A supplier to a large toy retailer needs a mini folding camera quadcopter for teenagers and adults who are learning to fly. The retailer reopens the price every year, so this is a cheap product in which cost comes just behind safe flight. Models that lose their setting or need many spare parts come back to the shop and spoil the next talks.

The owner carries it in a coat pocket, unfolds it without tools, and flies it indoors or outdoors in calm, dry air. It holds its height by itself and sends live pictures to a phone from a front view and a view straight down. The front view is set before flight. Removable guards fend off a light brush with a wall. The battery is changed without tools, cannot go in wrongly, and is charged outside the aircraft over USB. The handset must be able to stop all rotors.

The maker moulds plastic toys and assembles them by hand. Its presses take moulds with at most two side slides, and its benches have no welding equipment.

| Target or limit | Value |
|---|---|
| Yearly volume | 200,000 |
| Ready to fly, guards on | at most 240 × 220 × 65 mm |
| Folded, guards off | at most 110 × 75 × 55 mm |
| Mass with battery and guards | at most 100 g |
| Supply and hover power | 3.7 V, 15 W |
| Flight time | 0.14 h |
| Lift near the end of a charge | at least 1.2 × weight |
| Push at a rotor before an open arm folds | at least 3 N |
| Front view | level to straight down |
| Jammed rotor | all rotors stop within 0.5 s |

---

**What the flight asks**

Hovering at 15 W for 0.14 h takes 2.1 Wh, or 0.57 Ah at 3.7 V. A 600 mAh pouch cell covers that when new, with little to spare.

I rate the aircraft at 76 g. My estimate by groups is higher: 30 g for the body, 19.5 g for the battery, 8 g for each arm and 1.4 g for each guard make 87 g. I size the drive on 87 g until one has been weighed.

The other loads are small but awkward. A rotor lifts 36 g, or 0.35 N, at the end of a 50 mm arm. A hand pushes sideways with several newtons. A blade pulls outward on its pivot with about 11 N.

**Folding four arms into a pocket**

The front and rear hinges are 45.5 mm apart along the body, less than the 50 mm arm. If all arms lay at one height, each would run into the other hinge on its side. I therefore put the front hinges 30.3 mm above the floor and the rear ones at 8.3 mm. The front arms fold rearward along the upper flank and the rear arms forward along the lower one, each through 124°.

The levels are as close as they can be. The folded rear rotor reaches 23.7 mm and the lug above it starts at 23.9 mm. The shaft's float can take 0.12 mm of that gap, so its tolerances must be worked out.

**Motor upright or lying**

A motor standing under each rotor needs no gears. But with a 20 mm motor, 2 mm of walls and a 9 mm rotor head, the arm's end stands 31 mm high, against 20.8 mm with the motor lying. The front hinges sit above the folded rear rotors, so they would rise by about 10 mm and take the folded height from 46 mm to about the 55 mm limit. Direct drive also costs current. Full throttle takes 2.3 mN m at the rotor. At 0.72 mN m/A that is 3.2 A, and 0.7 ohm turns it into 7 W of heat.

So a 7 × 20 mm coreless motor lies in each arm and drives the upright rotor shaft through 11:24 bevel gears. It then takes 1.7 A and loses 2 W. The pod is only 11.8 mm high. The rotor's wash enters by a slot above the motor and leaves by three slits on each edge.

The motor meets the load in speed and torque. At 15,200 rotor rpm it turns 33,200 rpm, which needs 2.5 V, and 1.7 A × 0.7 ohm adds 1.2 V. That makes 3.7 V at its terminals. How hot it gets in the arm isn't shown and must be tested.

**Keeping tiny gears in mesh**

The gears have module 0.4, so small errors matter. The steel shaft runs in two sintered bushes of 1.5 mm stock bore; the 0.04 mm of play comes off the shaft. The lower bush sets the closest mesh. The 0.15 mm of end float can only open it, and the gear's teeth are a full module high above the pitch cone to stay engaged when lift takes up the float.

The pinion is acetal and the gear nylon. Both are pressed on knurls with 0.08 mm of nominal interference. At the current limit the tooth force is 1.8 mN m / 1.89 mm = 0.95 N.

**Holding an arm open**

A moulded snap tongue is the cheap answer. The knuckle leaves room for one about 4 mm long. At 0.9 mm thick and 0.3 mm of lift, its strain is 1.5 × 0.9 × 0.3 / 4² = 2.5 %, too much for ABS at every fold.

Instead an O-ring presses a keyed acetal cam on the knuckle, and two teeth drop into notches at both ends of travel. The ring is squeezed from 1.8 to 1.55 mm at rest and to 1.25 mm while the teeth ride out. I estimate 200 mN m, which is 4 N at the rotor. Separate ribs are the hard stops, so the detent only holds.

**Rotors and cages**

Each rotor is 76 mm across. Its two polypropylene blades swing on 3 mm acetal pivots between a hub and a cap; spin throws them straight, and they give way when something touches them.

The guard is one polypropylene piece that clips round the pod. Its hoop leaves 6 mm beyond the blade tips and covers 170° on the outer side. The side toward the body stays open, so that a single slide can leave the mould there.

**Cameras and battery**

The front view is set only before flight, so a servo would add mass and cost for nothing. The camera tilts by hand on two trunnions and is held by the friction of two O-rings. A second module looks through the belly.

A bare cell on a flying lead would be cheaper, but fingers could damage it and nothing would guide it in. A closed ABS case slides in from the tail and latches. Chamfers under the case match corners in the bay's mouth, which refuse it upside down.

**Moulds, metal and bought parts**

At 200,000 aircraft a year, every structural plastic piece is injection moulded, mostly in ABS with walls of 0.9 to 1.25 mm and draft on the deep faces. The canopy needs two slides for its lamp wells, and the lower body two side pins for its trunnion holes. The arm shells come in two hands. Both pairs of covers share one form, and the front pair adds a leg.

The rotor shaft is headed from stainless wire, with its collar upset and its knurls rolled. Motors, cell, cameras, bushes, O-rings, lamps, connectors, the warning label and 30 thread-forming screws are bought.

**Current and leads**

The flight board hangs under the canopy and the video board lies on the deck over the battery. Each motor is limited to 2.5 A. With the electronics the peak is 10.6 A, within the 15 A of the cell and its connector, and just within the 11 A of the board's supply plug, which has two 5.5 A contacts a pole. The peak lasts at most 0.3 s; full throttle takes 7.5 A.

The motor leads are pinched in a slotted rib, pass round the hinge post inside the knuckle, and enter the body through a window between the stops. Slack there pays out as the arm turns. The two antennas are kept apart, one in the nose and one across the tail.

**Building and servicing it**

Each arm is built on the bench: bushes, shaft with gear, motor with pinion, then the cover and three screws. The canopy lies upside down and takes its board, rings, cams and arms. The leads are plugged in while the shells lie apart. Four screws into the hinge posts then close the body and squeeze the detent rings.

Rotor heads go on next, with a pin through a hole in each cover backing the shaft. For a new motor, three screws open the arm and four more the body, where its leads are plugged in.

To fold, the owner pulls off the guards, lays the blades aside, and folds the rear arms before the front ones.

**Check against the brief**

- **Volume:** the processes suit it; press and bench hours are to be worked out. Cost: not costed; parts, moulds and labour must be priced before release.
- **Ready to fly:** met, 213 × 199 × 59 mm over the guards.
- **Folded:** body and arms take 97 × 67 × 46 mm. Blades left straight along the arms make it 130 mm long, a miss against 110 mm. They must swing back toward the hinges; how far they tuck in is to be worked out and tested.
- **Mass:** met by estimate, 76 g rated and 87 g by groups; to be weighed.
- **Supply and power:** 3.7 V met; 4 A × 3.7 V = 14.8 W in hover, to be tested.
- **Flight time:** 0.6 Ah / 4 A = 0.15 h from a full cell, to be tested. An aged cell will fall short. That needs a larger cell, unless the retailer means 0.14 h for new cells only, which must be asked.
- **Lift near the end of a charge:** 4 × 30 g / 87 g = 1.4, to be tested.
- **Arm holding:** about 4 N, to be tested.
- **Front view:** met, with stops at 0° and 90°.
- **Jammed rotor:** set to stop all four after 0.3 s at the current limit; to be tested. The handset key switches off all four motor drives.
- **Battery change:** met, no tools and one way in. It charges outside on a USB lead with the same keyed plug.
- **Height hold and pictures:** barometer and Wi-Fi are provided; to be tested.
- **Settings and spares:** not shown; the O-rings' grip and the wear of gears and motors need a life test.
- **Dry use:** the vents leave it unsealed, which suits only the dry air asked for.
- **Maker's limits:** met, no mould has more than two slides, and nothing is welded.

The weakest spot is the guard. I estimate that 2 to 3 N on the hoop bends it into the rotor, and less on the free side of the top rings. A light brush must be tried, and the hoop thickened if it gives too far. The guard won't ward off a crash, and its top lets a finger through, with 12 mm between the rings and 38 mm inside the inner one. That can cut someone, as can the open side toward the body. That side can't be closed, because the rotor passes through it when the guard is pulled off. Thicker and closer bars cost mass on every arm, and hover has only 0.2 W to spare. A square blade edge would meet the finger with two sharp corners, so each edge is a half round of at least 0.3 mm radius, and the tips are rounded too. A yellow label on the belly warns people to keep fingers, eyes and hair away from turning rotors; a leaflet, still to be written, must repeat it. None of this keeps a finger out, and a turning blade can still cut. The hazard stays open: before release the guard needs closer top bars, and a way off and a mould that let its inner side be closed.

design.py (build123d, millimetres) builds the pieces and their assembly, and ends with product, the parts list, where each made piece names the folder of its shop programs. Its other words: bodies: what moves as one, the first standing still; joins: how the copies of a body hold; joints: a tree, each at 0 in the pose drawn; after: joints that move first; holds_by: the pair that keeps a setting, or hand, or load; flexible: thin and springy; stops: copies that meet at the end of a range; couples: gears, screws, belts and cables; followers: pushed along until they touch; cables: drawn only; order: each copy with the way it comes from, and how far; show: about six seconds of the product at work; comes_out: pulls right out; bends: pressed aside as the other moves; limbs: a latch, tab or flap that bends as part of its piece; yearly: how many are made in a year; spec: the ratings, loads, sizes and flows of such a product; drives: what moves each axis; balances: it walks, flies, swims or balances; tolerances: datums, sizes and fits that matter, by piece. Part 1 of 3:

FILE: design.py
"""Mini folding camera quadcopter with four caged, geared rotors. The nose points to -y."""
from bisect import bisect
from functools import cache
from itertools import accumulate
from math import acos, atan, cos, dist, hypot, pi, radians, sin, tan

from build123d import *


WALL, STOUT_WALL, THICK_WALL = 0.9, 1, 1.25
DRAFT = 1.0
SLIGHT_DRAFT = 0.6  # ribs, bores and the flanks that overlap
PLAY = 0.15  # each side of a moulded running fit
TIGHT = 0.08  # interference on the diameter, over the crests of a knurl or of crush ribs
BORE_BAND, KNURL_BAND = 0.035, 0.015  # each way, on the bores of hub, gear and pinion, and over the shaft's knurls
GLUE_GAP = 0.06
SMALL_SCREW, SMALL_PILOT, SMALL_CLEAR, SMALL_HEAD_ROOM = 1.4, 1.1, 1.6, 2.9
HINGE_SCREW, HINGE_PILOT, HINGE_CLEAR, HINGE_HEAD_ROOM = 1.7, 1.35, 1.9, 3.6
SMALL_SCREW_LENGTH, HINGE_SCREW_LENGTH = 4, 6

# Folding axes, on the side of +x. Angles count from +x, seen from above.
ARM_LENGTH = 50
FRONT_HINGE, FRONT_OPEN = (21.5, -21.5, 30.3), -40
REAR_HINGE, REAR_OPEN = (20, 24, 8.3), 36
FOLD = 124
HINGES = [(FRONT_HINGE, FRONT_OPEN, 1), (REAR_HINGE, REAR_OPEN, -1)]  # the last figure is the way it folds
KNUCKLE_R, KNUCKLE_HALF, KNUCKLE_ROOF, NECK_HALF = 5, 3.2, 1.3, 3.5
LUG_FACE = KNUCKLE_HALF + PLAY  # of the upper lug; the knuckle is pressed down on the lower one
POST_D, POST_SINK = 3.6, 0.5
SLEEVE_R, WIRE_RING_R = 2.85, 3.7
LEAD_D, LEAD_GRIP = 0.7, 1.2  # 28 AWG, and the slot that pinches a pair
WIRE_WINDOW, WIRE_WINDOW_TOP = 190, -1.2  # degrees of the knuckle's rim
# Detent: an O-ring presses a keyed cam on each knuckle, and the cam's two teeth click into notches, open and folded; 200 mN m lifts them out
CAM_R, CAM_FOOT, CAM_TOP, CAM_PLAY = 4, 0.1, 0.9, 0.1  # heights above the knuckle
CAM_TAIL, CAM_TAIL_HALF, CAM_TAIL_TOP, CAM_ANGLE = 4.9, 2.6, 1.9, 36  # its key, and its angle to the open arm
CAM_GATE_ROOM, CAM_GATE_HALF = 0.6, 1.2  # groove in its pocket that clears the stub of the gate on the tail's end
DETENT_LIFT, DETENT_FLANK, DETENT_CREST, DETENT_INNER_R = 0.3, 35, 0.6, 2.4
HINGE_RING_BORE, HINGE_RING_CORD, HINGE_RING_SQUEEZED = 3.55, 1.8, 1.55  # O-ring ISO 3601, 3.55 x 1.8: it hugs the post, and bulges outward as the cam lifts
HINGE_RING_SEAT = KNUCKLE_HALF + CAM_TOP + HINGE_RING_SQUEEZED
OPEN_RIB, SHUT_RIB, STOP_LAND = (5.3, 7.6), (4.5, 5.9), 1  # stop ribs, from the hinge along y
FRONT_LUG_BOTTOM, REAR_LUG_BOTTOM = 23.9, 1.9
HINGE_SCREW_SEAT = 1.2  # plastic under the head

# Arm: the origin is where motor axis and rotor axis cross, +x points outward.
SEAM = -KNUCKLE_HALF
ARM_ROWS = [(-44, 3.6, 3.9), (-42.5, 3.7, 4.8), (-26, 5, 4.8), (-4, 5, 4.8)]  # x, half width, half depth
POD_R, POD_SHOULDER, POD_CROWN_R, POD_TOP, POD_BOTTOM = 6.9, 4.3, 4.4, 6.4, -5.4
BAND_FROM, BAND_TO, BAND_HALF, BAND_TOP = -9, -3, 5.7, 5.2
BAND_GROOVE_X, BAND_GROOVE, BAND_GROOVE_DEPTH = -6.1, 1, 0.4
VENT_XS, VENT_WIDTH, VENT_INNER, VENT_TOP, VENT_BOTTOM = (-15, -18.5, -22), 1.3, 3.1, 3.4, -2.1
INLET_FROM, INLET_TO, INLET_HALF = -24, -13, 1.5  # the rotor's wash enters over the motor and leaves by the vents
FOOT_X, FOOT_D, FOOT_BOTTOM = -7.6, 3.6, -REAR_HINGE[2]
LEG_ROWS = [(POD_BOTTOM + 0.3, -3.6, 6.6, 3.6), (-8, -2.1, 6.4, 3.4), (-12, -1.1, 6, 3.1), (-FRONT_HINGE[2], 0.5, 4.4, 2)]
LEG_GROOVE, LEG_WEB, LEG_WEB_BOTTOM = 2.1, 1.8, -7.8
LEG_CORE, LEG_CORE_HALF, LEG_CORE_FOOT = (2.8, 5), 2.1, -15  # cores the top of the leg from the gear room
SOCKET_END, SOCKET_HALF, SOCKET_TOP = 11, 2.6, -0.3
SOCKET_POST_X, SOCKET_POST_D, SOCKET_POST_TOP, SOCKET_TAB_TOP = 7.7, 3.2, 2.9, 1
POD_SCREW_X, POD_SCREW_Y, ROOT_SCREW_X, BOSS_D = -6.6, 3.25, -37, 3.1
POD_SCREW_SEAT, ROOT_SCREW_SEAT, ROOT_BOSS_FACE = -4.2, -3.6, -2.6
CRADLE_XS, LEAD_GRIP_X, LEAD_GRIP_Y, BULKHEAD_X = (-11.5, -25.2), -32.5, -1.6, -44.4

# Drive: a 720 coreless motor lies in the arm and turns the rotor through bevel gears
MOTOR_D, MOTOR_LENGTH, MOTOR_FACE, MOTOR_SHAFT_D, MOTOR_SHAFT_OUT = 7, 20, -8.2, 1, 3.6
MODULE, PINION_TEETH, GEAR_TEETH, FACE_WIDTH, PROFILE_SHIFT, DEDENDUM, BACKLASH = 0.4, 11, 24, 1.5, 0.25, 1.5, 0.16
ADDENDUM = {PINION_TEETH: 1.15, GEAR_TEETH: 1}  # in modules; the gear's long teeth stay in mesh when the lift takes up the end float
PINION_HUB_D, PINION_BACK = 2.9, 7.4
GEAR_HUB_D, GEAR_BOTTOM, GEAR_TOP, GEAR_BACK, GEAR_DISH_R = 3.4, -2, 2.8, 3.7, 2.8
SHAFT_D, SHAFT_FOOT, SHAFT_TOP = 1.5, -3.6, 9.8
JOURNAL_PLAY = 0.04  # on the diameter; it comes off the shaft, for the bushes have their stock bore
COLLAR_D, COLLAR_TOP = 2.5, 3.3  # the gear is pressed up to it, and it bears the rotor's lift
ANVIL_D = 1.2  # hole under the shaft for the pin that backs it while the hub is pressed on
GEAR_KNURL, HUB_KNURL, HUB_KNURL_D = (-1.6, 2.4), (7, 9.4), 1.4  # from, to; the hub's end passes through the upper bush
BUSH_D, BUSH_LENGTH, BUSH_BOSS_D, BUSH_TIGHT, CRUSH_RIB_D = 3, 2, 5.2, 0.05, 1
PLAY_UP, PLAY_DOWN = 0.12, 0.03  # the lower bush sets the closest mesh, and the float only opens it
UPPER_BUSH, LOWER_BUSH = COLLAR_TOP + PLAY_UP, GEAR_BOTTOM - PLAY_DOWN - BUSH_LENGTH

# Folding rotor
HUB_NECK_D, HUB_FOOT, HUB_PLATE, HUB_FACE, HUB_WIDTH = 4, 6.8, 9.5, 10.7, 5
PIVOT_X, PIVOT_D, CAP_FOOT, CAP_TOP, CAP_SEAT = 3.2, 3, 13.4, 15.4, 14.2
EYE_D, EYE_HEIGHT = 5, 2.4
BLADE_ROWS = [(1.85, 3, 0, 1.7, 0), (4.5, 4.8, 20, 1.3, 0), (9, 8.6, 24, 1.1, -0.3), (15, 10.6, 20, 1, -0.5), (22, 10, 16, 0.95, -0.6),
              (29, 7.6, 13, 0.9, -0.7), (33, 5, 11, 0.85, -1), (34.8, 2.4, 10, 0.8, -1.4)]  # radius from the pivot, chord, pitch, thickness, sweep
BLADE_EDGE, BLADE_CAMBER, BLADE_TIP_R = 0.6, 0.05, 0.6

# Guard, in the arm's frame
RIB_ANGLE, RIB_THICK = 85, 1.5
CAGE_INSIDE = [(35.9, -1.6), (44, 9.6), (44, 15.7), (35.2, 27.3)]  # radius, z
CAGE_OUTSIDE = [(37, -3.6), (45.9, 8.8), (45.9, 16.5), (36.5, 28.6)]
BUMPER = [(44, 7.6), (45, 6.8), (46.3, 8.6), (46.3, 16.7), (45.2, 18.2), (44.1, 17.3)]  # a little deeper than the rib
RING_RS, RING_BAR = (19.8, 33), 1.15
HOOP_Z, HOOP_HEIGHT, HOOP_THICK = 12.7, 1.3, 1.8
SPOKE_ROOT, SPOKE_END = 2.4, 1.5  # widths of a spoke
CLIP_THICK, CLIP_BOTTOM, CLIP_END, YOKE_HALF, YOKE_END = 1.2, -5, -2.5, 4, 12.4
TENON_END, TENON_HALF, TENON_LEAD, GUARD_PLAY = 5.2, 1.6, 0.4, 0.1  # the play is on each side, and above and below the tenon
CLIP_CATCH, CLIP_BARB, CLIP_RAMP = -0.6, 0.75, 58  # x, depth and angle of the barbs; the guard pulls off with 6 N
CLIP_PRESET = 0.15  # the barbs' ramps are drawn so far into their catches: the jaws stay sprung and draw the guard home

# Lower body
BELLY, TUB_HALF, TUB_FRONT, TUB_REAR, TUB_FRONT_R, TUB_REAR_R = 5, 14.25, -29, 40.6, 2, 4.6
FLOOR, TUB_WALL = BELLY + WALL, 0.95
CHIN = 23.5
FRONT_RIM, REAR_RIM = FRONT_HINGE[2] + LUG_FACE, REAR_HINGE[2] + LUG_FACE  # the canopy's lower edges
FLANK_TOP_Y, FLANK_FOOT_Y, FLANK_LAP = -8, 3.4, 1.5
CHIN_OUTLINE = [(14.3, -28.4), (14.3, -35), (15.3, -34), (18.1, -36.8), (9, -45.9)]
BELLY_FOOT_X, BELLY_FOOT_Y = 10.5, 36.5
BELLY_VENT_YS, SIDE_VENT_Y, BELLY_VENT_WIDTH = (-14, -10, -6), -24.7, 1.5
BELLY_SLIT_X, BELLY_SLIT_YS, BELLY_SLIT_WIDTH = 11.6, (-8, 1), 1.2
GROOVE_X, GROOVE_TOP = 11.8, 17.5
DOWN_CAMERA_Y, DOWN_CAMERA_SEAT = -22.5, FLOOR + 0.6
RIBBON_SLOT_Y, RIBBON_SLOT_WIDTH = -31, 13  # passes the 12.5 mm end of the ribbon
LABEL, LABEL_THICK, LABEL_Y = (18, 28), 0.1, 16  # on the belly, between the vents and the feet

# Canopy, level by level: z, nose, tail, half width, corner radius at nose and tail
CANOPY_ROWS = [(10.5, -44, 42.1, 16, 7.5, 6), (20, -46, 41.8, 15.9, 7.5, 6), (23.5, -47.5, 41, 15.8, 7.5, 6), (26.5, -48.6, 39.6, 15.8, 7.5, 6),
               (30.2, -48.9, 37.8, 15.7, 7.5, 6), (34.2, -48, 35.2, 15.6, 7.5, 6), (36, -44.5, 32.5, 15.3, 7.5, 6), (37.3, -36, 29.5, 14.4, 7, 6),
               (39.2, -24, 24, 12.2, 6, 6), (40.5, -14, 17, 9, 5, 5), (41, -8, 11, 6.5, 4.5, 4.5)]
CANOPY_TOP, NOSE_WIDEST, NOSE_RIM, NOSE_RIM_END = CANOPY_ROWS[-1][0], 30.2, 23.4, -29.5
NOSE_INSIDE, NOSE_WALL = -46.4, 1.3
LAMP, LENS_D, LAMP_WELL, LAMP_BACK = (18.1, -44, NOSE_WIDEST), 8.4, 3.4, 4.7
LAMP_ANGLE = 45
LAMP_ROWS = [(0, [(-5.4, 0), (-4.6, 3.2), (-1.8, 5.3), (2.9, 4.9), (5.4, 2.2), (5.9, -3), (2, -5.3), (-3.6, -4.4)]),
             (1.3, [(-7.5, 0), (-6.2, 3.9), (-2.2, 6.4), (4, 5.9), (7, 3), (8.4, -4.4), (2.8, -6.7), (-5.3, -5.6)]),
             (4.4, [(-11, 0), (-9.6, 4.2), (-2.6, 6.9), (4.1, 6.3), (7.3, 3.1), (9, -4.4), (3.6, -8.3), (-9, -6.4)]),
             (9, [(-11, 0), (-9.6, 4.2), (-3.2, 7.1), (4.2, 6.5), (7.5, 3.2), (9.4, -4.4), (5.8, -7.2), (-9, -6.4)]),
             (11.5, [(-9, 0), (-8, 4), (-3, 6.5), (3.6, 5.4), (6, 2.7), (7.2, -4.4), (5, -6.3), (-7, -5.8)])]  # depth, outline about the lens
LAMP_POCKET = (-3, 9.4, [(5.9, 33.2), (3.9, 35.2)])  # the room behind a lamp: inner side, depth, and outer side and top of each step
LENS_RIM, LENS_DOME_D, LENS_BEZEL_TOP, GATE_FLAT = -0.3, 6.4, 0.1, 0.2
LED_D = 3  # T-1 lamp
FAIRING_ROWS = [(REAR_RIM, 25), (14.6, 24.95), (16.4, 23.3), (18.5, 20.8), (21.5, 17.8), (25.5, 15.2)]  # z, outermost x
FAIRING_BLEND, FLANK_TAB_YS, FLANK_TAB_FOOT = 2, (15.4, 17.9), 10.4
FRONT_LUG_TOP = 36.9
GRILLE_Y, GRILLE_WIDTH, GRILLE_THICK, GRILLE_FOOT, GRILLE_TOP, GRILLE_SLOTS, GRILLE_PITCH = -35.4, 18.4, 1.6, 35.4, 38.2, 8, 2.1
SCOOP_ROWS = [(-34.6, 11.4, 38.9), (-26, 10, 39.3), (-17, 8, 39.4)]  # y, half width, top
BUTTON_Y, BUTTON_D, BUTTON_FLANGE_R, BUTTON_COLLAR, BUTTON_PROUD = -2, 6, 4, 38, 0.7
BUTTON_TRAVEL, BUTTON_SLACK = 0.3, 0.25  # down to the switch's stop, and up to the collar
TAIL_VENT_XS, TAIL_VENT_Y = (-3, 0, 3), 24

# Front camera: the origin is on the tilt axis
CAMERA_AXIS = (0, -37.6, 14.3)
CAMERA_HALF_WIDTH, CAMERA_HALF_HEIGHT, CAMERA_CORNER, CAMERA_NOSE = 7.5, 6.3, 3, 8.8
CAMERA_RECESS, CAMERA_RECESS_DEPTH, CAMERA_RING_D = (11, 7), 2.2, 4.2
CAMERA_RIM, CAMERA_PANEL_DEPTH = 0.9, 0.25
CAMERA_BACK_ROWS = [(0, 7.5, 6.3, 3), (2, 7.4, 5.9, 3), (3.8, 7.2, 4.9, 2.9), (5.1, 6.9, 3.5, 2.4), (5.9, 6.4, 1.9, 1.4)]  # y, half width, half height, corner
CAMERA_PEG_X, CAMERA_PEG_Z, CAMERA_PEG_D = 5.6, 3.9, 1.2
CAMERA_STOP_X, CAMERA_TAB_END, CAMERA_TAB_HALF, TILT = 4.6, 8.3, 0.9, 90
BRACKET_X, BRACKET_R, TRUNNION_D = 7.75, 5, 3
RING_CORD, RING_SQUEEZED, RING_GROOVE = 1, 0.85, 1.3  # O-ring 3 x 1 round each trunnion, shut in between the camera's halves
RING_X = CAMERA_HALF_WIDTH - WALL - RING_GROOVE / 2
CHEEK_X, CHEEK_R, CHEEK_END_R, CHEEK_HEIGHT = 9, 5.2, 3.3, 3.7
MODULE_SIDE, MODULE_BASE, MODULE_BARREL_D, MODULE_BARREL, MODULE_NOSE = 8, 2.4, 6.5, 2.2, 1.5

# Battery and deck
CELL = (20, 43, 9)  # 902040 pouch cell over its protection circuit; the case leaves it 1.1 to swell
CASE_HALF, CASE_FRONT, CASE_REAR, CASE_HEIGHT, CASE_CORNER = 11.3, -17, 47, 12.1, 2.2  # its tail stands out 5 for finger and thumb
CASE_KEY, MOUTH_KEY = 1.6, 1.75  # chamfers under the case, and corners in the bay's mouth that refuse it upside down
CASE_FOOT = FLOOR + 0.05
CASE_TOP = CASE_FOOT + CASE_HEIGHT
CASE_RIM = CASE_TOP - THICK_WALL
CELL_FRONT, LID_LIP, GRIP_YS, GRIP_HEIGHT = -8, 1, (43, 44.6), 0.4
LATCH_ROOT, LATCH_END, LATCH_HALF, LATCH_DIP = 27.5, 48, 10.2, 2.3  # 5 N on the tab frees it
BARB_Y, BARB_HEIGHT, BARB_RAMP, BARB_PLAY = 39.5, 1.05, 3.5, 0.35
PLUG_HALF, PLUG_FOOT, PLUG_TOP, PLUG_KEY, PLUG_LENGTH, SOCKET_LENGTH = 4, 11.6, 15.6, 1, 4, 6  # three-pole battery connector
PLUG_FLANGE_HALF, PLUG_FLANGE = 5.5, (1.1, 3.1)  # from the mating face
PLUG_Z = (PLUG_FOOT + PLUG_TOP) / 2
PINS = [(2.3, PLUG_Z, 1.5, 4), (-2.3, PLUG_Z, 1.5, 4), (0, PLUG_Z + 1, 0.8, 4.8)]  # x, z, diameter, length; the thermistor's pin leads, and keys the pair
BAY_HALF, BAY_TOP = CASE_HALF + 0.2, CASE_TOP + 0.25
DECK_TOP, DECK_NOSE, DECK_WALL_END, DECK_TAIL = BAY_TOP + WALL, -24, 35, 41.8
DECK_ARCH = (-13, 17)  # behind it the walls keep the rear motors' leads out of the bay
DECK_WINDOWS = [(9.5, -15, -8.5), (6, -6, 6), (6, 8, 20), (9.5, 22.3, 32.5)]  # half width, from, to
DECK_POST_X, DECK_POST_Y = 9.5, -21.5

# Boards
BOARD_THICK = 0.8
FLIGHT_BOARD, FLIGHT_BOARD_AT = (24, 50), (0, 0, 29.2)
BOARD_HOLES = [(x, y) for x in (-9.3, 9.3) for y in (-14, 14)]
VIDEO_BOARD, VIDEO_BOARD_AT, TAPE = (22, 50), (0, 7, DECK_TOP + 1), (16, 30, 1)
VIDEO_TOP = VIDEO_BOARD_AT[2] + BOARD_THICK
SWITCH_SIDE, SWITCH_HEIGHT, SWITCH_KEY = 5.1, 1.1, 0.5
BAROMETER_AT, FOAM = (-7.5, -8), (5, 5, 3)
FLAT_PITCH, FLAT_LENGTH, FLAT_HEIGHT, FLAT_FLOOR = 1.2, 4.5, 1.55, 0.35  # Molex Pico-EZmate: motors, lamps and the link between the boards
FLAT_MOUTH, FLAT_LEAD = 1.8, 1  # where the leads leave the plug, from its middle and from the board
SUPPLY_PITCH, SUPPLY_SOCKET, SUPPLY_GRIP = 2, (12, 7.6, 2), 2.4  # Molex Pico-Lock
PLUG_TIGHT = 0.02
MOTOR_SOCKET_X, MOTOR_SOCKET_Y = 7, 21.2  # under the flight board's corners
LAMP_SOCKET_AT, LINK_SOCKET_AT, SUPPLY_SOCKET_AT = (0, -18.5), (-7.6, -4.5), (0, 10)  # under the flight board
VIDEO_SOCKET_AT, RIBBON_SOCKET_YS, WIFI_Y = (4, 22.1), (-20, -9), 11  # on the video board
ANTENNA_PAD = (0, -23.2)


def level(z):
    return Plane.XY.offset(z)


def toward(angle, length=1):
    return Vector(length * cos(radians(angle)), length * sin(radians(angle)))


def both_sides(shape):
    return [shape, shape.mirror(Plane.YZ)]


def peg(x, y, z0, z1, d, draft=SLIGHT_DRAFT):
    """A round boss or core pin, d across at z0, that narrows toward z1."""
    height = abs(z1 - z0)
    base = Plane((x, y, z0), z_dir=(0, 0, z1 - z0))
    return Solid.make_cone(d / 2, d / 2 - height * tan(radians(draft)), height, base) if draft else Solid.make_cylinder(d / 2, height, base)


def pad(corners, z0, z1, draft=SLIGHT_DRAFT, radius=0):
    """An outline at z0 that is drawn toward z1 and narrows on its way."""
    area = sum(a[0] * b[1] - a[1] * b[0] for a, b in zip(corners, [*corners[1:], corners[0]]))
    with BuildPart() as body:
        with BuildSketch(level(z0)) as plan:
            Polygon(*corners[::1 if area > 0 else -1], align=None)
            if radius:
                fillet(plan.vertices(), radius)
        extrude(amount=abs(z1 - z0), taper=draft)
    return body.solid() if z1 > z0 else body.solid().mirror(level(z0))


def rib(x0, x1, y0, y1, z0, z1, draft=SLIGHT_DRAFT, radius=0):
    return pad([(x0, y0), (x1, y0), (x1, y1), (x0, y1)], z0, z1, draft, radius)


def across(corners, x0, x1):
    """A side view (y, z) that runs from x0 to x1."""
    with BuildSketch(Plane.YZ.offset(x0)) as side:
        Polygon(*corners, align=None)
    return Solid.extrude(side.sketch.face(), (x1 - x0, 0, 0))


def along(corners, y0, y1):
    """A front view (x, z) that runs from y0 to y1."""
    with BuildSketch(Plane.XZ.offset(-y0)) as front:
        Polygon(*corners, align=None)
    return Solid.extrude(front.sketch.face(), (0, y1 - y0, 0))


def keyed(half, y0, y1, z0, z1, key):
    """A bar along y with its lower edges chamfered, which fits its seat one way up only."""
    return along([(half - key, z0), (half, z0 + key), (half, z1), (-half, z1), (-half, z0 + key), (key - half, z0)], y0, y1)


def turned(corners):
    """A half section (radius, z), revolved about z."""
    with BuildPart() as body:
        with BuildSketch(Plane.XZ):
            Polygon(*corners, align=None)
        revolve(axis=Axis.Z)
    return body.part


def rounded_plan(plane, half, y0, y1, r0, r1):
    """A rectangle about x = 0 with one corner radius at y0 and another at y1."""
    with BuildSketch(plane) as plan:
        with Locations((0, (y0 + y1) / 2)):
            Rectangle(2 * half, y1 - y0)
        fillet(plan.vertices().group_by(Axis.Y)[0], r0)
        fillet(plan.vertices().group_by(Axis.Y)[-1], r1)
    return plan.sketch


def lead_in(x, y, z, into, d, size=0.3):
    """The chamfer at the mouth of a bore of d that goes up (1) or down (-1) from z."""
    return Solid.make_cone(d / 2 + size, d / 2 - 0.1, size + 0.1, Plane((x, y, z), z_dir=(0, 0, into)))


# ---------------------------------------------------------------- arms

def bar_section(x, half, z0, z1, radius):
    """A section of the arm, widest at the seam z0, with its far corners rounded."""
    lean = abs(z1 - z0) * tan(radians(DRAFT))
    with BuildSketch(Plane.YZ.offset(x)) as section:
        Polygon((-half, z0), (half, z0), (half - lean, z1), (lean - half, z1), align=None)
        fillet(section.vertices().group_by(Axis.Y)[-1 if z1 > z0 else 0], radius)
    return section.sketch


def arm_room(wall):
    """What the arm shell leaves free inside a wall of this thickness."""
    rows = [(ARM_ROWS[1][0] + wall, *ARM_ROWS[1][1:]), *ARM_ROWS[2:]]
    below, bar, roof = SEAM - 0.5, STOUT_WALL * wall / WALL, KNUCKLE_HALF - KNUCKLE_ROOF * wall / WALL
    with BuildPart() as room:
        loft([bar_section(x, half - bar, below, top - bar, 1.6 - wall) for x, half, top in rows], ruled=True)
        add(turned([(0, below), (POD_R - wall, below), (POD_R - wall - 0.13, POD_SHOULDER - wall / 2), (POD_CROWN_R - wall / 2, POD_TOP - wall), (0, POD_TOP - wall)]))
        add(peg(-ARM_LENGTH, 0, below, roof, 2 * (KNUCKLE_R - (KNUCKLE_R - WIRE_RING_R) * wall / WALL)))
        add(rib(-ARM_LENGTH, rows[0][0] + 1, wall - NECK_HALF, NECK_HALF - wall, below, roof))
    return room.part


def upper_vents():
    return [*[rib(x - VENT_WIDTH / 2, x + VENT_WIDTH / 2, side * VENT_INNER, side * 7, POD_TOP + 2, VENT_TOP, DRAFT) for x in VENT_XS for side in (1, -1)],
            rib(INLET_FROM, INLET_TO, -INLET_HALF, INLET_HALF, POD_TOP, VENT_TOP, 0, 1.2)]


def band_grooves():
    """One runs up each flank of the band, and leans with it."""
    return [rib(BAND_GROOVE_X - BAND_GROOVE / 2, BAND_GROOVE_X + BAND_GROOVE / 2, side * (BAND_HALF - BAND_GROOVE_DEPTH), side * 7, SEAM, POD_TOP, -DRAFT) for side in (1, -1)]


def rim_vents():
    return [rib(x - VENT_WIDTH / 2, x + VENT_WIDTH / 2, -6, 6, SEAM - 1, VENT_BOTTOM, DRAFT) for x in VENT_XS]


def guard_slots():
    """For the guard's tenon, and for the barb on each side of its clip."""
    top = CAGE_INSIDE[0][1] + GUARD_PLAY
    return [rib(TENON_END - 1, SOCKET_END + 1, -TENON_HALF, TENON_HALF, SEAM - 1, top, 0),
            *[rib(CLIP_END - PLAY, CLIP_CATCH, side * (POD_R - 2), side * (POD_R + 1), SEAM - 1, top + GUARD_PLAY, 0) for side in (1, -1)]]


def bush_seat(z0, z1):
    """A bore with three crush ribs. The bush is shut in between the bore's end and the gear."""
    ribs = [peg(*tuple(toward(angle, (BUSH_D - BUSH_TIGHT + CRUSH_RIB_D) / 2))[:2], z0, z1, CRUSH_RIB_D, 0) for angle in (0, 120, 240)]
    return peg(0, 0, z0, z1, BUSH_D + 0.1, 0) - ribs


def anvil_hole(z):
    return peg(0, 0, z, LOWER_BUSH, ANVIL_D, 0)


def knuckle_bore():
    return peg(-ARM_LENGTH, 0, KNUCKLE_HALF, SEAM, POST_D + 0.2)


def lower_vents():
    return [rib(x - VENT_WIDTH / 2, x + VENT_WIDTH / 2, side * VENT_INNER, side * 7, POD_BOTTOM - 2, VENT_BOTTOM, DRAFT) for x in VENT_XS for side in (1, -1)]


def motor_seat():
    return Solid.make_cylinder(MOTOR_D / 2 - TIGHT / 2, MOTOR_LENGTH, Plane.YZ.offset(MOTOR_FACE - MOTOR_LENGTH))


def wire_window():
    return pad([(-ARM_LENGTH, 0), *[(toward(180 + k * WIRE_WINDOW / 4, 9).X - ARM_LENGTH, toward(180 + k * WIRE_WINDOW / 4, 9).Y) for k in range(-2, 3)]],
               SEAM - 0.5, WIRE_WINDOW_TOP, 0)


def detent(r0, r1, depth):
    """A tooth of the cam, or its notch, along +y; z = 0 is the knuckle's top."""
    flank = [(DETENT_CREST / 2 + (z + DETENT_LIFT) / tan(radians(DETENT_FLANK)), z) for z in (-depth, CAM_FOOT)]
    return along([*flank, *[(-x, z) for x, z in flank[::-1]]], r0, r1)


POD_SCREWS = [(POD_SCREW_X, POD_SCREW_Y), (POD_SCREW_X, -POD_SCREW_Y)]


@cache
def make_arm_a():
    """Upper shell of the arms that fold anticlockwise."""
    with BuildPart() as arm:
        loft([bar_section(x, half, SEAM, top, 1.6) for x, half, top in ARM_ROWS], ruled=True)
        add(turned([(0, SEAM), (POD_R, SEAM), (POD_R - 0.13, POD_SHOULDER), (POD_CROWN_R, POD_TOP), (0, POD_TOP)]))
        with BuildPart() as band:
            add(rib(BAND_FROM, BAND_TO, -BAND_HALF, BAND_HALF, SEAM, BAND_TOP, DRAFT))
            chamfer(band.edges().group_by(Axis.Z)[-1].filter_by(Axis.X), 1.4)
        add(peg(-ARM_LENGTH, 0, SEAM, KNUCKLE_HALF, 2 * KNUCKLE_R))
        add(rib(-ARM_LENGTH, ARM_ROWS[0][0] + 0.5, -NECK_HALF, NECK_HALF, SEAM, KNUCKLE_HALF))
        # socket of the guard, with its post and thumb tab
        add(rib(POD_R - 2, SOCKET_END, -SOCKET_HALF, SOCKET_HALF, SEAM, SOCKET_TOP, DRAFT, 0.6))
        add(peg(SOCKET_POST_X, 0, SOCKET_TOP - 0.2, SOCKET_POST_TOP, SOCKET_POST_D, DRAFT))
        add(rib(SOCKET_END - 1.1, SOCKET_END - 0.1, -1.3, 1.3, SOCKET_TOP - 0.2, SOCKET_TAB_TOP, DRAFT))
        add(band_grooves(), mode=Mode.SUBTRACT)
        add(arm_room(WALL), mode=Mode.SUBTRACT)
        add(guard_slots(), mode=Mode.SUBTRACT)
        add(peg(SOCKET_POST_X, 0, SOCKET_POST_TOP, SOCKET_TAB_TOP, SMALL_PILOT, 0), mode=Mode.SUBTRACT)
        # knuckle: wire window, sleeve, and the notches for open and folded
        add(wire_window(), mode=Mode.SUBTRACT)
        add(peg(-ARM_LENGTH, 0, KNUCKLE_HALF - 0.5, SEAM, 2 * SLEEVE_R + 0.1))
        add(knuckle_bore(), mode=Mode.SUBTRACT)
        add(lead_in(-ARM_LENGTH, 0, KNUCKLE_HALF, -1, POST_D + 0.2), mode=Mode.SUBTRACT)
        notch = detent(POST_D / 2 - 0.2, CAM_R + 0.15, DETENT_LIFT + 0.05)
        add([Location((-ARM_LENGTH, 0, KNUCKLE_HALF), (0, 0, CAM_ANGLE - fold + half)) * notch for fold in (0, FOLD) for half in (0, 180)], mode=Mode.SUBTRACT)
        # crush ribs that cradle the motor, and its back stop
        ceiling = ARM_ROWS[-1][2] - WALL / 2
        for x in CRADLE_XS:
            add(rib(x - 0.5, x + 0.5, -4.2, 4.2, ceiling - 0.3, 0.6))
        add(motor_seat(), mode=Mode.SUBTRACT)
        add(rib(MOTOR_FACE - MOTOR_LENGTH - 1.2, MOTOR_FACE - MOTOR_LENGTH - 0.1, -4.1, 4.1, ceiling - 0.3, 1.9))
        # a slotted rib grips the motor's leads, and a bulkhead backs the neck where it meets its stops
        add(rib(LEAD_GRIP_X - 0.6, LEAD_GRIP_X + 0.6, -3.8, 3.8, ceiling - 0.3, -1.7))
        add(rib(LEAD_GRIP_X - 1, LEAD_GRIP_X + 1, LEAD_GRIP_Y - LEAD_GRIP / 2, LEAD_GRIP_Y + LEAD_GRIP / 2, -1.8, -0.5, 0), mode=Mode.SUBTRACT)
        add(rib(BULKHEAD_X - 1.2, BULKHEAD_X + 1.2, -3.1, 3.1, KNUCKLE_HALF - 0.1, SEAM))
        add(rib(BULKHEAD_X - 2, BULKHEAD_X + 2, LEAD_GRIP_Y - LEAD_D - 0.05, LEAD_GRIP_Y + LEAD_D + 0.05, SEAM, SEAM + LEAD_D + 0.2, 2), mode=Mode.SUBTRACT)
        # screw bosses and the seat of the upper bush
        for x, y, face in [*[(x, y, SEAM) for x, y in POD_SCREWS], (ROOT_SCREW_X, 0, ROOT_BOSS_FACE)]:
            add(peg(x, y, ceiling - 0.3, face, BOSS_D))
            add(peg(x, y, face, face + SMALL_SCREW_LENGTH, SMALL_PILOT, 0), mode=Mode.SUBTRACT)
        add(peg(0, 0, POD_TOP - WALL / 2, UPPER_BUSH + 0.1, BUSH_BOSS_D))
        add(bush_seat(UPPER_BUSH, UPPER_BUSH + BUSH_LENGTH), mode=Mode.SUBTRACT)
        add(lead_in(0, 0, UPPER_BUSH + 0.1, 1, BUSH_D), mode=Mode.SUBTRACT)
        add(peg(0, 0, UPPER_BUSH, POD_TOP, SHAFT_D + 0.5, 0), mode=Mode.SUBTRACT)
        add(upper_vents(), mode=Mode.SUBTRACT)
        add(rim_vents(), mode=Mode.SUBTRACT)
    return arm.part


def make_arm_b():
    with BuildPart() as arm:
        add(make_arm_a().mirror(Plane.XZ))
    return arm.part


@cache
def make_rear_cover():
    """Closes the arm from below; carries the lower bush and a short foot."""
    floor, pod_inside = POD_BOTTOM + 1.2, POD_R - WALL
    with BuildPart() as cover:
        loft([bar_section(x, half, SEAM, min(-depth, SEAM - 1.2), 1.1) for x, half, depth in ARM_ROWS], ruled=True)
        add(turned([(0, SEAM), (POD_R, SEAM), (POD_R - 0.03, POD_BOTTOM + 0.5), (POD_R - 0.5, POD_BOTTOM), (0, POD_BOTTOM)]))
        add(rib(BAND_FROM, BAND_TO, -BAND_HALF, BAND_HALF, SEAM, POD_BOTTOM, DRAFT))
        add(rib(POD_R - 2, SOCKET_END, -SOCKET_HALF, SOCKET_HALF, SEAM, SEAM - THICK_WALL, DRAFT, 0.6))
        add(peg(FOOT_X, 0, SEAM - 1, FOOT_BOTTOM, FOOT_D + 0.1, DRAFT))
        # hollow for the motor's belly and the gear room
        for x0, x1, half in ((ROOT_SCREW_X + 3, MOTOR_FACE + 0.2, VENT_INNER - 1), (ROOT_SCREW_X + 3, CRADLE_XS[1] - 0.4, 3.3)):
            add(rib(x0, x1, -half, half, SEAM, STOUT_WALL - ARM_ROWS[-1][2], DRAFT), mode=Mode.SUBTRACT)
        add(peg(0, 0, SEAM, floor, 2 * pod_inside - 1.2, DRAFT), mode=Mode.SUBTRACT)
        add(peg(FOOT_X, 0, SEAM, FOOT_BOTTOM + WALL, FOOT_D - 2 * WALL), mode=Mode.SUBTRACT)
        for x in CRADLE_XS:
            add(rib(x - 0.5, x + 0.5, -3.5, 3.5, floor + 0.1, -2.5))
        add(motor_seat(), mode=Mode.SUBTRACT)
        # two arcs of a spigot bring the bushes into line
        with BuildPart():
            add(turned([(pod_inside - 1.25, floor - 0.1), (pod_inside - 0.04, floor - 0.1), (pod_inside - 0.07, SEAM + 0.9), (pod_inside - 0.25, SEAM + 1.2), (pod_inside - 1.2, SEAM + 1.2)]))
            add(rib(-3.2, 3.2, -POD_R, POD_R, floor - 0.1, SEAM + 1.2, 2), mode=Mode.INTERSECT)
        add(peg(0, 0, floor - 0.1, LOWER_BUSH + BUSH_LENGTH - 0.1, BUSH_BOSS_D))
        add(bush_seat(LOWER_BUSH + BUSH_LENGTH, LOWER_BUSH), mode=Mode.SUBTRACT)
        add(lead_in(0, 0, LOWER_BUSH + BUSH_LENGTH - 0.1, -1, BUSH_D), mode=Mode.SUBTRACT)
        add(anvil_hole(POD_BOTTOM), mode=Mode.SUBTRACT)
        add(peg(ROOT_SCREW_X, 0, SEAM - 0.1, ROOT_BOSS_FACE, 4.6))
        for x, y, seat in [*[(x, y, POD_SCREW_SEAT) for x, y in POD_SCREWS], (ROOT_SCREW_X, 0, ROOT_SCREW_SEAT)]:
            add(peg(x, y, POD_BOTTOM, ROOT_BOSS_FACE, SMALL_CLEAR, 0), mode=Mode.SUBTRACT)
            add(peg(x, y, POD_BOTTOM, seat, SMALL_HEAD_ROOM, 0), mode=Mode.SUBTRACT)
        add(lower_vents(), mode=Mode.SUBTRACT)
    return cover.part


def leg_core(grow=0):
    return rib(LEG_CORE[0] - grow, LEG_CORE[1] + grow, -LEG_CORE_HALF - grow, LEG_CORE_HALF + grow, SEAM, LEG_CORE_FOOT - grow)


def make_front_cover():
    """The same cover with the long leg."""
    with BuildPart() as cover:
        add(make_rear_cover())
        for z, x0, x1, half in LEG_ROWS:
            with BuildSketch(level(z)):
                with Locations(((x0 + x1) / 2, 0)):
                    RectangleRounded(x1 - x0, 2 * half, 0.62 * min(half, (x1 - x0) / 2))
        loft(ruled=True)
        add(rib(FOOT_X + 1.1, 0, -LEG_WEB / 2, LEG_WEB / 2, POD_BOTTOM + 0.1, LEG_WEB_BOTTOM, DRAFT))  # carries a knock on the leg to the screws
        # a groove in the inboard face cores the leg and lets the anvil's pin through
        for end, top in ((LEG_ROWS[-1][2] - 1, LEG_CORE_FOOT - WALL), (LEG_CORE[0] - WALL, LEG_WEB_BOTTOM - 0.3)):
            add(rib(-4.5, end, -LEG_GROOVE / 2, LEG_GROOVE / 2, LEG_ROWS[-1][0], top), mode=Mode.SUBTRACT)
        add(anvil_hole(LEG_WEB_BOTTOM - 1), mode=Mode.SUBTRACT)
        add(leg_core(), mode=Mode.SUBTRACT)
    return cover.part


def make_detent_cam():
    """Slides on the hinge post; its tail keys it in the canopy, and z = 0 is the knuckle's top."""
    with BuildPart() as cam:
        with BuildSketch(level(CAM_FOOT)):
            Circle(CAM_R)
            Rectangle(CAM_TAIL, 2 * CAM_TAIL_HALF, align=(Align.MAX, Align.CENTER))
        extrude(amount=CAM_TOP - CAM_FOOT)
        with BuildSketch(level(CAM_TOP)):
            Rectangle(CAM_TAIL, 2 * CAM_TAIL_HALF, align=(Align.MAX, Align.CENTER))
            Circle(CAM_R + CAM_PLAY / 2, mode=Mode.SUBTRACT)
        extrude(amount=CAM_TAIL_TOP - CAM_TOP)
        add([detent(DETENT_INNER_R, CAM_R - 0.15, DETENT_LIFT).rotate(Axis.Z, half) for half in (0, 180)])
        add(peg(0, 0, CAM_FOOT, CAM_TOP, POST_D + 2 * CAM_PLAY, 0), mode=Mode.SUBTRACT)
    return cam.part


# ---------------------------------------------------------------- drive

CONE_DISTANCE = MODULE * hypot(PINION_TEETH, GEAR_TEETH) / 2


def on_cone(teeth, along, height):
    """(radius, z) of a point so far along a bevel gear's pitch cone and so high above it; the apex is the origin."""
    cone = atan(teeth / (PINION_TEETH + GEAR_TEETH - teeth))
    height *= along / CONE_DISTANCE
    return along * sin(cone) + height * cos(cone), along * cos(cone) - height * sin(cone)


def tooth_gaps(teeth, shift):
    """The gaps of a straight bevel gear with 20 degree involute flanks; one lies toward +x."""
    cone = atan(teeth / (PINION_TEETH + GEAR_TEETH - teeth))
    pitch_r = MODULE * teeth / 2 / cos(cone)
    base_r, root_r, tip_r = pitch_r * cos(radians(20)), pitch_r - (DEDENDUM - shift) * MODULE, pitch_r + (ADDENDUM[teeth] + 0.15) * MODULE
    half_gap = (MODULE * (pi / 2 - 2 * shift * tan(radians(20))) + BACKLASH / 2) / 2 / pitch_r

    def involute(r):
        angle = acos(min(base_r / r, 1))
        return tan(angle) - angle

    def flank(r):
        angle = half_gap + involute(r) - involute(pitch_r)
        return r * cos(angle) - pitch_r, r * sin(angle)

    with BuildPart() as gap:
        for along in (CONE_DISTANCE + 0.6, CONE_DISTANCE - FACE_WIDTH - 0.3):
            r, z = on_cone(teeth, along, 0)
            root, middle, tip = [(h * along / CONE_DISTANCE, w * along / CONE_DISTANCE) for h, w in map(flank, (root_r, pitch_r + shift * MODULE, tip_r))]
            with BuildSketch(Plane((r, 0, z), x_dir=(cos(cone), 0, -sin(cone)), z_dir=(sin(cone), 0, cos(cone)))):
                with BuildLine():
                    for side in (1, -1):
                        ThreePointArc(*[(h, side * w) for h, w in (root, middle, tip)])
                    Line(root, (root[0], -root[1]))
                    Polyline(tip, (tip[0] + MODULE, 0), (tip[0], -tip[1]))
                make_face()
        loft(ruled=True)
    return [gap.part.rotate(Axis.Z, 360 * k / teeth) for k in range(teeth)]


def tooth_band(teeth, shift):
    """Toe root, toe tip, heel tip and heel root of the blank."""
    toe, tip, root = CONE_DISTANCE - FACE_WIDTH, ADDENDUM[teeth] * MODULE, (shift - DEDENDUM - 0.05) * MODULE
    return [on_cone(teeth, toe, root), on_cone(teeth, toe, tip), on_cone(teeth, CONE_DISTANCE, tip), on_cone(teeth, CONE_DISTANCE, root)]


def make_pinion():
    toe_root, toe_tip, heel_tip, _ = tooth_band(PINION_TEETH, PROFILE_SHIFT)
    with BuildPart() as pinion:
        add(turned([(0, toe_root[1]), toe_root, toe_tip, heel_tip, (PINION_HUB_D / 2, heel_tip[1] + 0.15), (PINION_HUB_D / 2 - 0.03, PINION_BACK), (0, PINION_BACK)]))
        add(tooth_gaps(PINION_TEETH, PROFILE_SHIFT), mode=Mode.SUBTRACT)
        add(peg(0, 0, PINION_BACK, -MOTOR_FACE - MOTOR_SHAFT_OUT, MOTOR_SHAFT_D - TIGHT, 0), mode=Mode.SUBTRACT)
        add(lead_in(0, 0, PINION_BACK, -1, MOTOR_SHAFT_D - TIGHT), mode=Mode.SUBTRACT)
    return pinion.part


def make_gear():
    toe_root, toe_tip, heel_tip, heel_root = tooth_band(GEAR_TEETH, -PROFILE_SHIFT)
    hub, web = GEAR_HUB_D / 2, GEAR_TOP - WALL
    with BuildPart() as gear:
        add(turned([(0, GEAR_BOTTOM), (hub - 0.4, GEAR_BOTTOM), (hub - 0.1, GEAR_BOTTOM + 0.3), (hub, web), (toe_root[0] - 0.3, web), toe_root, toe_tip, heel_tip,
                    (heel_tip[0] + 0.03, GEAR_BACK), (GEAR_DISH_R + 0.5, GEAR_BACK), (GEAR_DISH_R, GEAR_TOP), (0, GEAR_TOP)]))
        add(tooth_gaps(GEAR_TEETH, -PROFILE_SHIFT), mode=Mode.SUBTRACT)
        add(peg(0, 0, GEAR_BOTTOM, GEAR_TOP, SHAFT_D, 0), mode=Mode.SUBTRACT)
        add(lead_in(0, 0, GEAR_TOP, -1, SHAFT_D, 0.2), mode=Mode.SUBTRACT)
    return gear.part


def make_motor_can():
    """720 coreless motor; the shaft leaves the front face at z = 0 toward +z, and its knurl is drawn plain."""
    with BuildPart() as can:
        Cylinder(MOTOR_D / 2, MOTOR_LENGTH, align=(Align.CENTER, Align.CENTER, Align.MAX))
        chamfer(can.edges().filter_by(GeomType.CIRCLE), 0.3)
        add(peg(0, 0, 0, 0.4, 2.4, 0))
        add(peg(0, 0, -3, 3 - MOTOR_LENGTH, 5.6, 0), mode=Mode.SUBTRACT)
        add(peg(0, 0, 0.4, 1 - MOTOR_LENGTH, MOTOR_SHAFT_D + 0.06, 0), mode=Mode.SUBTRACT)
    return can.part


def make_motor_rotor():
    with BuildPart() as rotor:
        add(peg(0, 0, MOTOR_SHAFT_OUT, 1.1 - MOTOR_LENGTH, MOTOR_SHAFT_D, 0))
        add(peg(0, 0, -3.05, 3.05 - MOTOR_LENGTH, 5.2, 0))
    return rotor.part


def shaft_profile():
    """Half section (radius, z); the knurls are drawn plain, over their crests."""
    plain, gear, hub = (SHAFT_D - JOURNAL_PLAY) / 2, (SHAFT_D + TIGHT) / 2, HUB_KNURL_D / 2
    return [(0, SHAFT_FOOT), (plain - 0.15, SHAFT_FOOT), (plain, SHAFT_FOOT + 0.15), (plain, GEAR_KNURL[0] - 0.1), (gear, GEAR_KNURL[0]), (gear, GEAR_TOP),
            (COLLAR_D / 2, GEAR_TOP), (COLLAR_D / 2, COLLAR_TOP), (plain, COLLAR_TOP), (plain, HUB_FOOT - 0.1), (hub, HUB_FOOT), (hub, SHAFT_TOP - 0.3), (hub - 0.15, SHAFT_TOP), (0, SHAFT_TOP)]


def make_shaft():
    with BuildPart() as shaft:
        add(turned(shaft_profile()))
    return shaft.part


def make_bush():
    with BuildPart() as bush:
        with BuildSketch():
            Circle(BUSH_D / 2)
            Circle(SHAFT_D / 2, mode=Mode.SUBTRACT)
        extrude(amount=BUSH_LENGTH)
        chamfer(bush.edges().filter_by(GeomType.CIRCLE), 0.1)
    return bush.part


# ---------------------------------------------------------------- rotor

def make_hub():
    with BuildPart() as hub:
        with BuildSketch(level(HUB_FACE)):
            SlotCenterToCenter(2 * PIVOT_X, HUB_WIDTH)
        extrude(amount=HUB_PLATE - HUB_FACE, taper=3)
        add(peg(0, 0, HUB_PLATE, HUB_FOOT, HUB_NECK_D, DRAFT))
        add(peg(0, 0, HUB_FOOT, SHAFT_TOP, HUB_KNURL_D - TIGHT, 0), mode=Mode.SUBTRACT)  # the bore's end stops the press
        add(lead_in(0, 0, HUB_FOOT, 1, HUB_KNURL_D - TIGHT), mode=Mode.SUBTRACT)
        for x in (PIVOT_X, -PIVOT_X):
            add(peg(x, 0, HUB_FACE, CAP_FOOT, PIVOT_D, 0))
            add(peg(x, 0, HUB_PLATE, CAP_FOOT, SMALL_PILOT, 0), mode=Mode.SUBTRACT)
    return hub.part


def make_hub_cap():
    with BuildPart() as cap:
        with BuildSketch(level(CAP_FOOT)):
            SlotCenterToCenter(2 * PIVOT_X, HUB_WIDTH)
        extrude(amount=CAP_TOP - CAP_FOOT, taper=3)
        fillet(cap.edges().group_by(Axis.Z)[-1], 0.3)
        with Locations((PIVOT_X, 0, CAP_TOP), (-PIVOT_X, 0, CAP_TOP)):
            CounterBoreHole(SMALL_CLEAR / 2, SMALL_HEAD_ROOM / 2, CAP_TOP - CAP_SEAT)
    return cap.part


def camber_line(chord, pitch, sweep):
    """Trailing edge, crest and leading edge (y, z) of a blade section."""
    half, middle = toward(pitch, chord / 2), EYE_HEIGHT / 2
    return [(sweep - half.X, middle - half.Y), (sweep, middle + BLADE_CAMBER * chord * (pitch > 0)), (sweep + half.X, middle + half.Y)]


def tip_waste():
    """What comes off a blade's end to leave it round."""
    end, _, pitch, _, sweep = BLADE_ROWS[-1]
    x = end - 0.1 - BLADE_TIP_R
    waste = rib(x, end + 1, -4, 4, -2, 2, 0) - Solid.make_cylinder(BLADE_TIP_R, 10, Plane((x, -5, 0.05), z_dir=(0, 1, 0)))
    return Location((0, sweep, EYE_HEIGHT / 2), (pitch, 0, 0)) * waste


@cache
def make_blade_a():
    """Blade of the rotors that turn anticlockwise; the origin is under its pivot."""
    with BuildPart() as blade:
        for x, chord, pitch, thick, sweep in BLADE_ROWS:
            edge = max(BLADE_EDGE, thick - 0.5)
            line = list(zip(camber_line(chord - edge, pitch, sweep), (edge, thick, edge)))  # the round edges make up the chord
            with BuildSketch(Plane.YZ.offset(x)):
                with BuildLine():
                    back = Spline(*[(y, z + t / 2) for (y, z), t in line])
                    face = Spline(*[(y, z - t / 2) for (y, z), t in line])
                    for end, way in ((0, -1), (1, 1)):
                        ThreePointArc(back @ end, (back @ end + face @ end) * 0.5 + Vector(way * edge / 2, 0), face @ end)
                make_face()
        loft()
        add(tip_waste(), mode=Mode.SUBTRACT)
        add(peg(0, 0, 0, EYE_HEIGHT, EYE_D, 0))
        add(peg(0, 0, 0, EYE_HEIGHT, PIVOT_D + 0.2, 0), mode=Mode.SUBTRACT)
        add(lead_in(0, 0, 0, 1, PIVOT_D + 0.2, 0.2), mode=Mode.SUBTRACT)
    return blade.part


def make_blade_b():
    with BuildPart() as blade:
        add(make_blade_a().mirror(Plane.XZ))
    return blade.part

def make_guard():
    """Cage round one rotor. Its bars are flat toward the rotor, where one slide forms them."""
    (foot_r, floor), _, (hoop_r, _), (_, ceiling) = CAGE_INSIDE
    under, low = CAGE_OUTSIDE[0][1], SEAM + GUARD_PLAY  # of the spokes, and of tenon and barbs
    flank = [(RIB_THICK / 2 - abs(z) * tan(radians(SLIGHT_DRAFT)), HOOP_Z + z) for z in (-20, 0, 20)]  # the ribs thin both ways from the hoop
    flanks = [*flank, *[(-y, z) for y, z in flank[::-1]]]
    with BuildPart() as guard:
        for r in RING_RS:
            with BuildSketch(Plane.XZ) as bar:
                with Locations((r, ceiling + RING_BAR / 2)):
                    Rectangle(RING_BAR, RING_BAR)
                fillet(bar.vertices().group_by(Axis.Y)[-1], 0.45)
            revolve(axis=Axis.Z)
        with BuildSketch(Plane.XZ.rotated((0, 0, -RIB_ANGLE))) as bar:
            with Locations((hoop_r + HOOP_THICK / 2 + 0.02, HOOP_Z)):
                Rectangle(HOOP_THICK, HOOP_HEIGHT)
            fillet(bar.vertices().group_by(Axis.X)[-1], 0.5)
        revolve(axis=Axis.Z, revolution_arc=2 * RIB_ANGLE)
        add(rib(-RING_RS[1], -RING_RS[0], -RING_BAR / 2, RING_BAR / 2, ceiling, ceiling + RING_BAR - 0.1, 0))
        for angle in (-RIB_ANGLE, 0, RIB_ANGLE):
            with BuildPart():
                with BuildSketch(Plane.XZ.rotated((0, 0, angle))):
                    Polygon((foot_r - 1, under), *CAGE_OUTSIDE, (RING_RS[0], CAGE_OUTSIDE[-1][1]), (RING_RS[0], ceiling), *CAGE_INSIDE[::-1], (foot_r - 1, floor), align=None)
                    Polygon(*BUMPER, align=None)
                extrude(amount=RIB_THICK, both=True)
                add(across(flanks, 0, 2 * hoop_r).rotate(Axis.Z, angle), mode=Mode.INTERSECT)
            root, end, aside = toward(angle, POD_R + CLIP_THICK / 2 if angle else YOKE_END - 0.5), toward(angle, foot_r - 0.2), toward(angle + 90, 0.5)
            add(pad([tuple(at + aside * width)[:2] for at, width in ((root, SPOKE_ROOT), (root, -SPOKE_ROOT), (end, -SPOKE_END), (end, SPOKE_END))], floor, under, 0))
        # clip round the pod and its socket; the tenon carries the cage, and the barbs catch in the pod's wall
        inner, half = POD_R + GUARD_PLAY, TENON_HALF - GUARD_PLAY
        with BuildSketch(level(floor)):
            for r, yoke_end, yoke_half, mode in ((inner + CLIP_THICK, YOKE_END, YOKE_HALF, Mode.ADD), (inner, SOCKET_END, SOCKET_HALF + GUARD_PLAY, Mode.SUBTRACT)):
                Circle(r, mode=mode)
                Rectangle(yoke_end, 2 * yoke_half, align=(Align.MIN, Align.CENTER), mode=mode)
                Rectangle(r, 2 * r, align=(Align.MAX, Align.CENTER), mode=mode)
            split(bisect_by=Plane.YZ.offset(CLIP_END))
        extrude(amount=CLIP_BOTTOM - floor, taper=SLIGHT_DRAFT)
        tenon = [(TENON_END, half - 0.5), (TENON_END + 0.6, half), (SOCKET_END + 0.5, half)]
        with BuildPart():
            add(pad([*tenon, *[(x, -y) for x, y in tenon[::-1]]], floor, low, 0))
            add(along([(TENON_END, floor - TENON_LEAD), (TENON_END + 2 * TENON_LEAD, floor), (YOKE_END, floor),
                       (YOKE_END, low), (TENON_END + 2 * TENON_LEAD, low), (TENON_END, low + TENON_LEAD)], -half, half), mode=Mode.INTERSECT)
        crest, back, catch = POD_R - CLIP_BARB, inner + 0.2, CLIP_CATCH + CLIP_PRESET
        ramp = catch - CLIP_BARB / tan(radians(CLIP_RAMP))
        barb = [(catch, back), (catch, POD_R), (ramp, crest), (ramp - 0.2, crest), (CLIP_END + 0.1, inner), (CLIP_END + 0.1, back)]
        add([pad([(x, side * y) for x, y in barb], floor, low, 0) for side in (1, -1)])
    return guard.part


# ---------------------------------------------------------------- lower body

def flank_y(z):
    """The slanted front edge of the canopy's rear flank."""
    return FLANK_FOOT_Y + (FLANK_TOP_Y - FLANK_FOOT_Y) * (z - REAR_RIM) / (FRONT_RIM - REAR_RIM)


def tub_half(z):
    return TUB_HALF + (z - BELLY) * tan(radians(SLIGHT_DRAFT))


def tub(wall, z0, z1):
    """The lower body's outside (wall 0) or its room; it widens upward."""
    grow = tub_half(z0) - TUB_HALF - wall
    with BuildPart() as body:
        extrude(rounded_plan(level(z0), TUB_HALF + grow, TUB_FRONT - grow, TUB_REAR + grow, TUB_FRONT_R + grow, TUB_REAR_R + grow + 0.9 * wall), amount=z1 - z0)
        draft(body.faces().filter_by(lambda face: abs(face.normal_at().Z) < 0.5), level(z0), -SLIGHT_DRAFT)
    return body.part


TUB_RIM = [(NOSE_RIM_END - 3, FRONT_RIM - 0.1), (FLANK_TOP_Y, FRONT_RIM - 0.1), (flank_y(31), 31), (flank_y(31) + FLANK_LAP, 30.5),
           (FLANK_FOOT_Y + FLANK_LAP, REAR_RIM + FLANK_LAP), (60, REAR_RIM + FLANK_LAP)]


def stop_x(hinge, angle, side, y):
    """x at y of the face that the arm's neck meets when it points along angle."""
    normal = toward(angle + 90 * side)
    return hinge[0] + (NECK_HALF + 0.02 - (y - hinge[1]) * normal.Y) / normal.X


def stop_ribs(hinge, opened, way):
    """Outlines of the two ribs that stop an arm open and folded."""
    wall = tub_half(hinge[2]) - WALL
    outlines = []
    for angle, side, span in ((opened, -way, OPEN_RIB), (opened + way * FOLD, way, SHUT_RIB)):
        near, far = (hinge[1] + side * offset for offset in span)
        middle = near + side * STOP_LAND
        tip = stop_x(hinge, angle, side, middle)
        outlines.append([(wall, near), (stop_x(hinge, angle, side, near), near), (tip, middle), (tip, far), (wall, far)])
    return outlines


def lug_plan(hinge, opened, way, z, root):
    opening, shutting = stop_ribs(hinge, opened, way)
    with BuildSketch(level(z)) as plan:
        with Locations(hinge[:2]):
            Circle(KNUCKLE_R)
        corners = [(root, opening[-1][1]), *opening[3:1:-1], tuple(Vector(hinge[:2]) + toward(opened - way * 12, KNUCKLE_R - 0.1))[:2], hinge[:2],
                   (hinge[0], hinge[1] + way * (KNUCKLE_R - 0.1)), *shutting[2:4], (root, shutting[-1][1])]
        Polygon(*corners[::way], align=None)
    return plan.sketch


def belly_openings():
    return [*[rib(-10, 10, y - BELLY_VENT_WIDTH / 2, y + BELLY_VENT_WIDTH / 2, BELLY - 1, FLOOR + 1, 0, 0.6) for y in BELLY_VENT_YS],
            *[rib(side * 5.6, side * 11.5, SIDE_VENT_Y - BELLY_VENT_WIDTH / 2, SIDE_VENT_Y + BELLY_VENT_WIDTH / 2, BELLY - 1, FLOOR + 1, 0, 0.6) for side in (1, -1)],
            *both_sides(rib(BELLY_SLIT_X - BELLY_SLIT_WIDTH / 2, BELLY_SLIT_X + BELLY_SLIT_WIDTH / 2, *BELLY_SLIT_YS, BELLY - 1, FLOOR + 1, 0, 0.5))]


def lug_cores(grow=0):
    """Core the roots of the lugs from above, beside the knuckles."""
    return [core for ((x, y, z), _, way), root, bottom in zip(HINGES, (tub_half(FRONT_LUG_BOTTOM) + 0.1, BAY_HALF), (FRONT_LUG_BOTTOM, REAR_LUG_BOTTOM))
            for core in both_sides(rib(root - grow, x - KNUCKLE_R - 0.2 + grow, y + way * (SHUT_RIB[0] - 0.2 + grow), y - way * (OPEN_RIB[0] - 0.2 + grow), z - 2, bottom + STOUT_WALL - grow))]


def tub_mouths():
    """The end walls are open above the chin and behind the battery."""
    return [rib(-12.4, 12.4, TUB_FRONT - 2, TUB_FRONT + 3, FRONT_RIM + 1, CHIN + WALL), rib(-BAY_HALF - 0.1, BAY_HALF + 0.1, TUB_REAR - 4, TUB_REAR + 20, REAR_RIM + 2, FLOOR)]
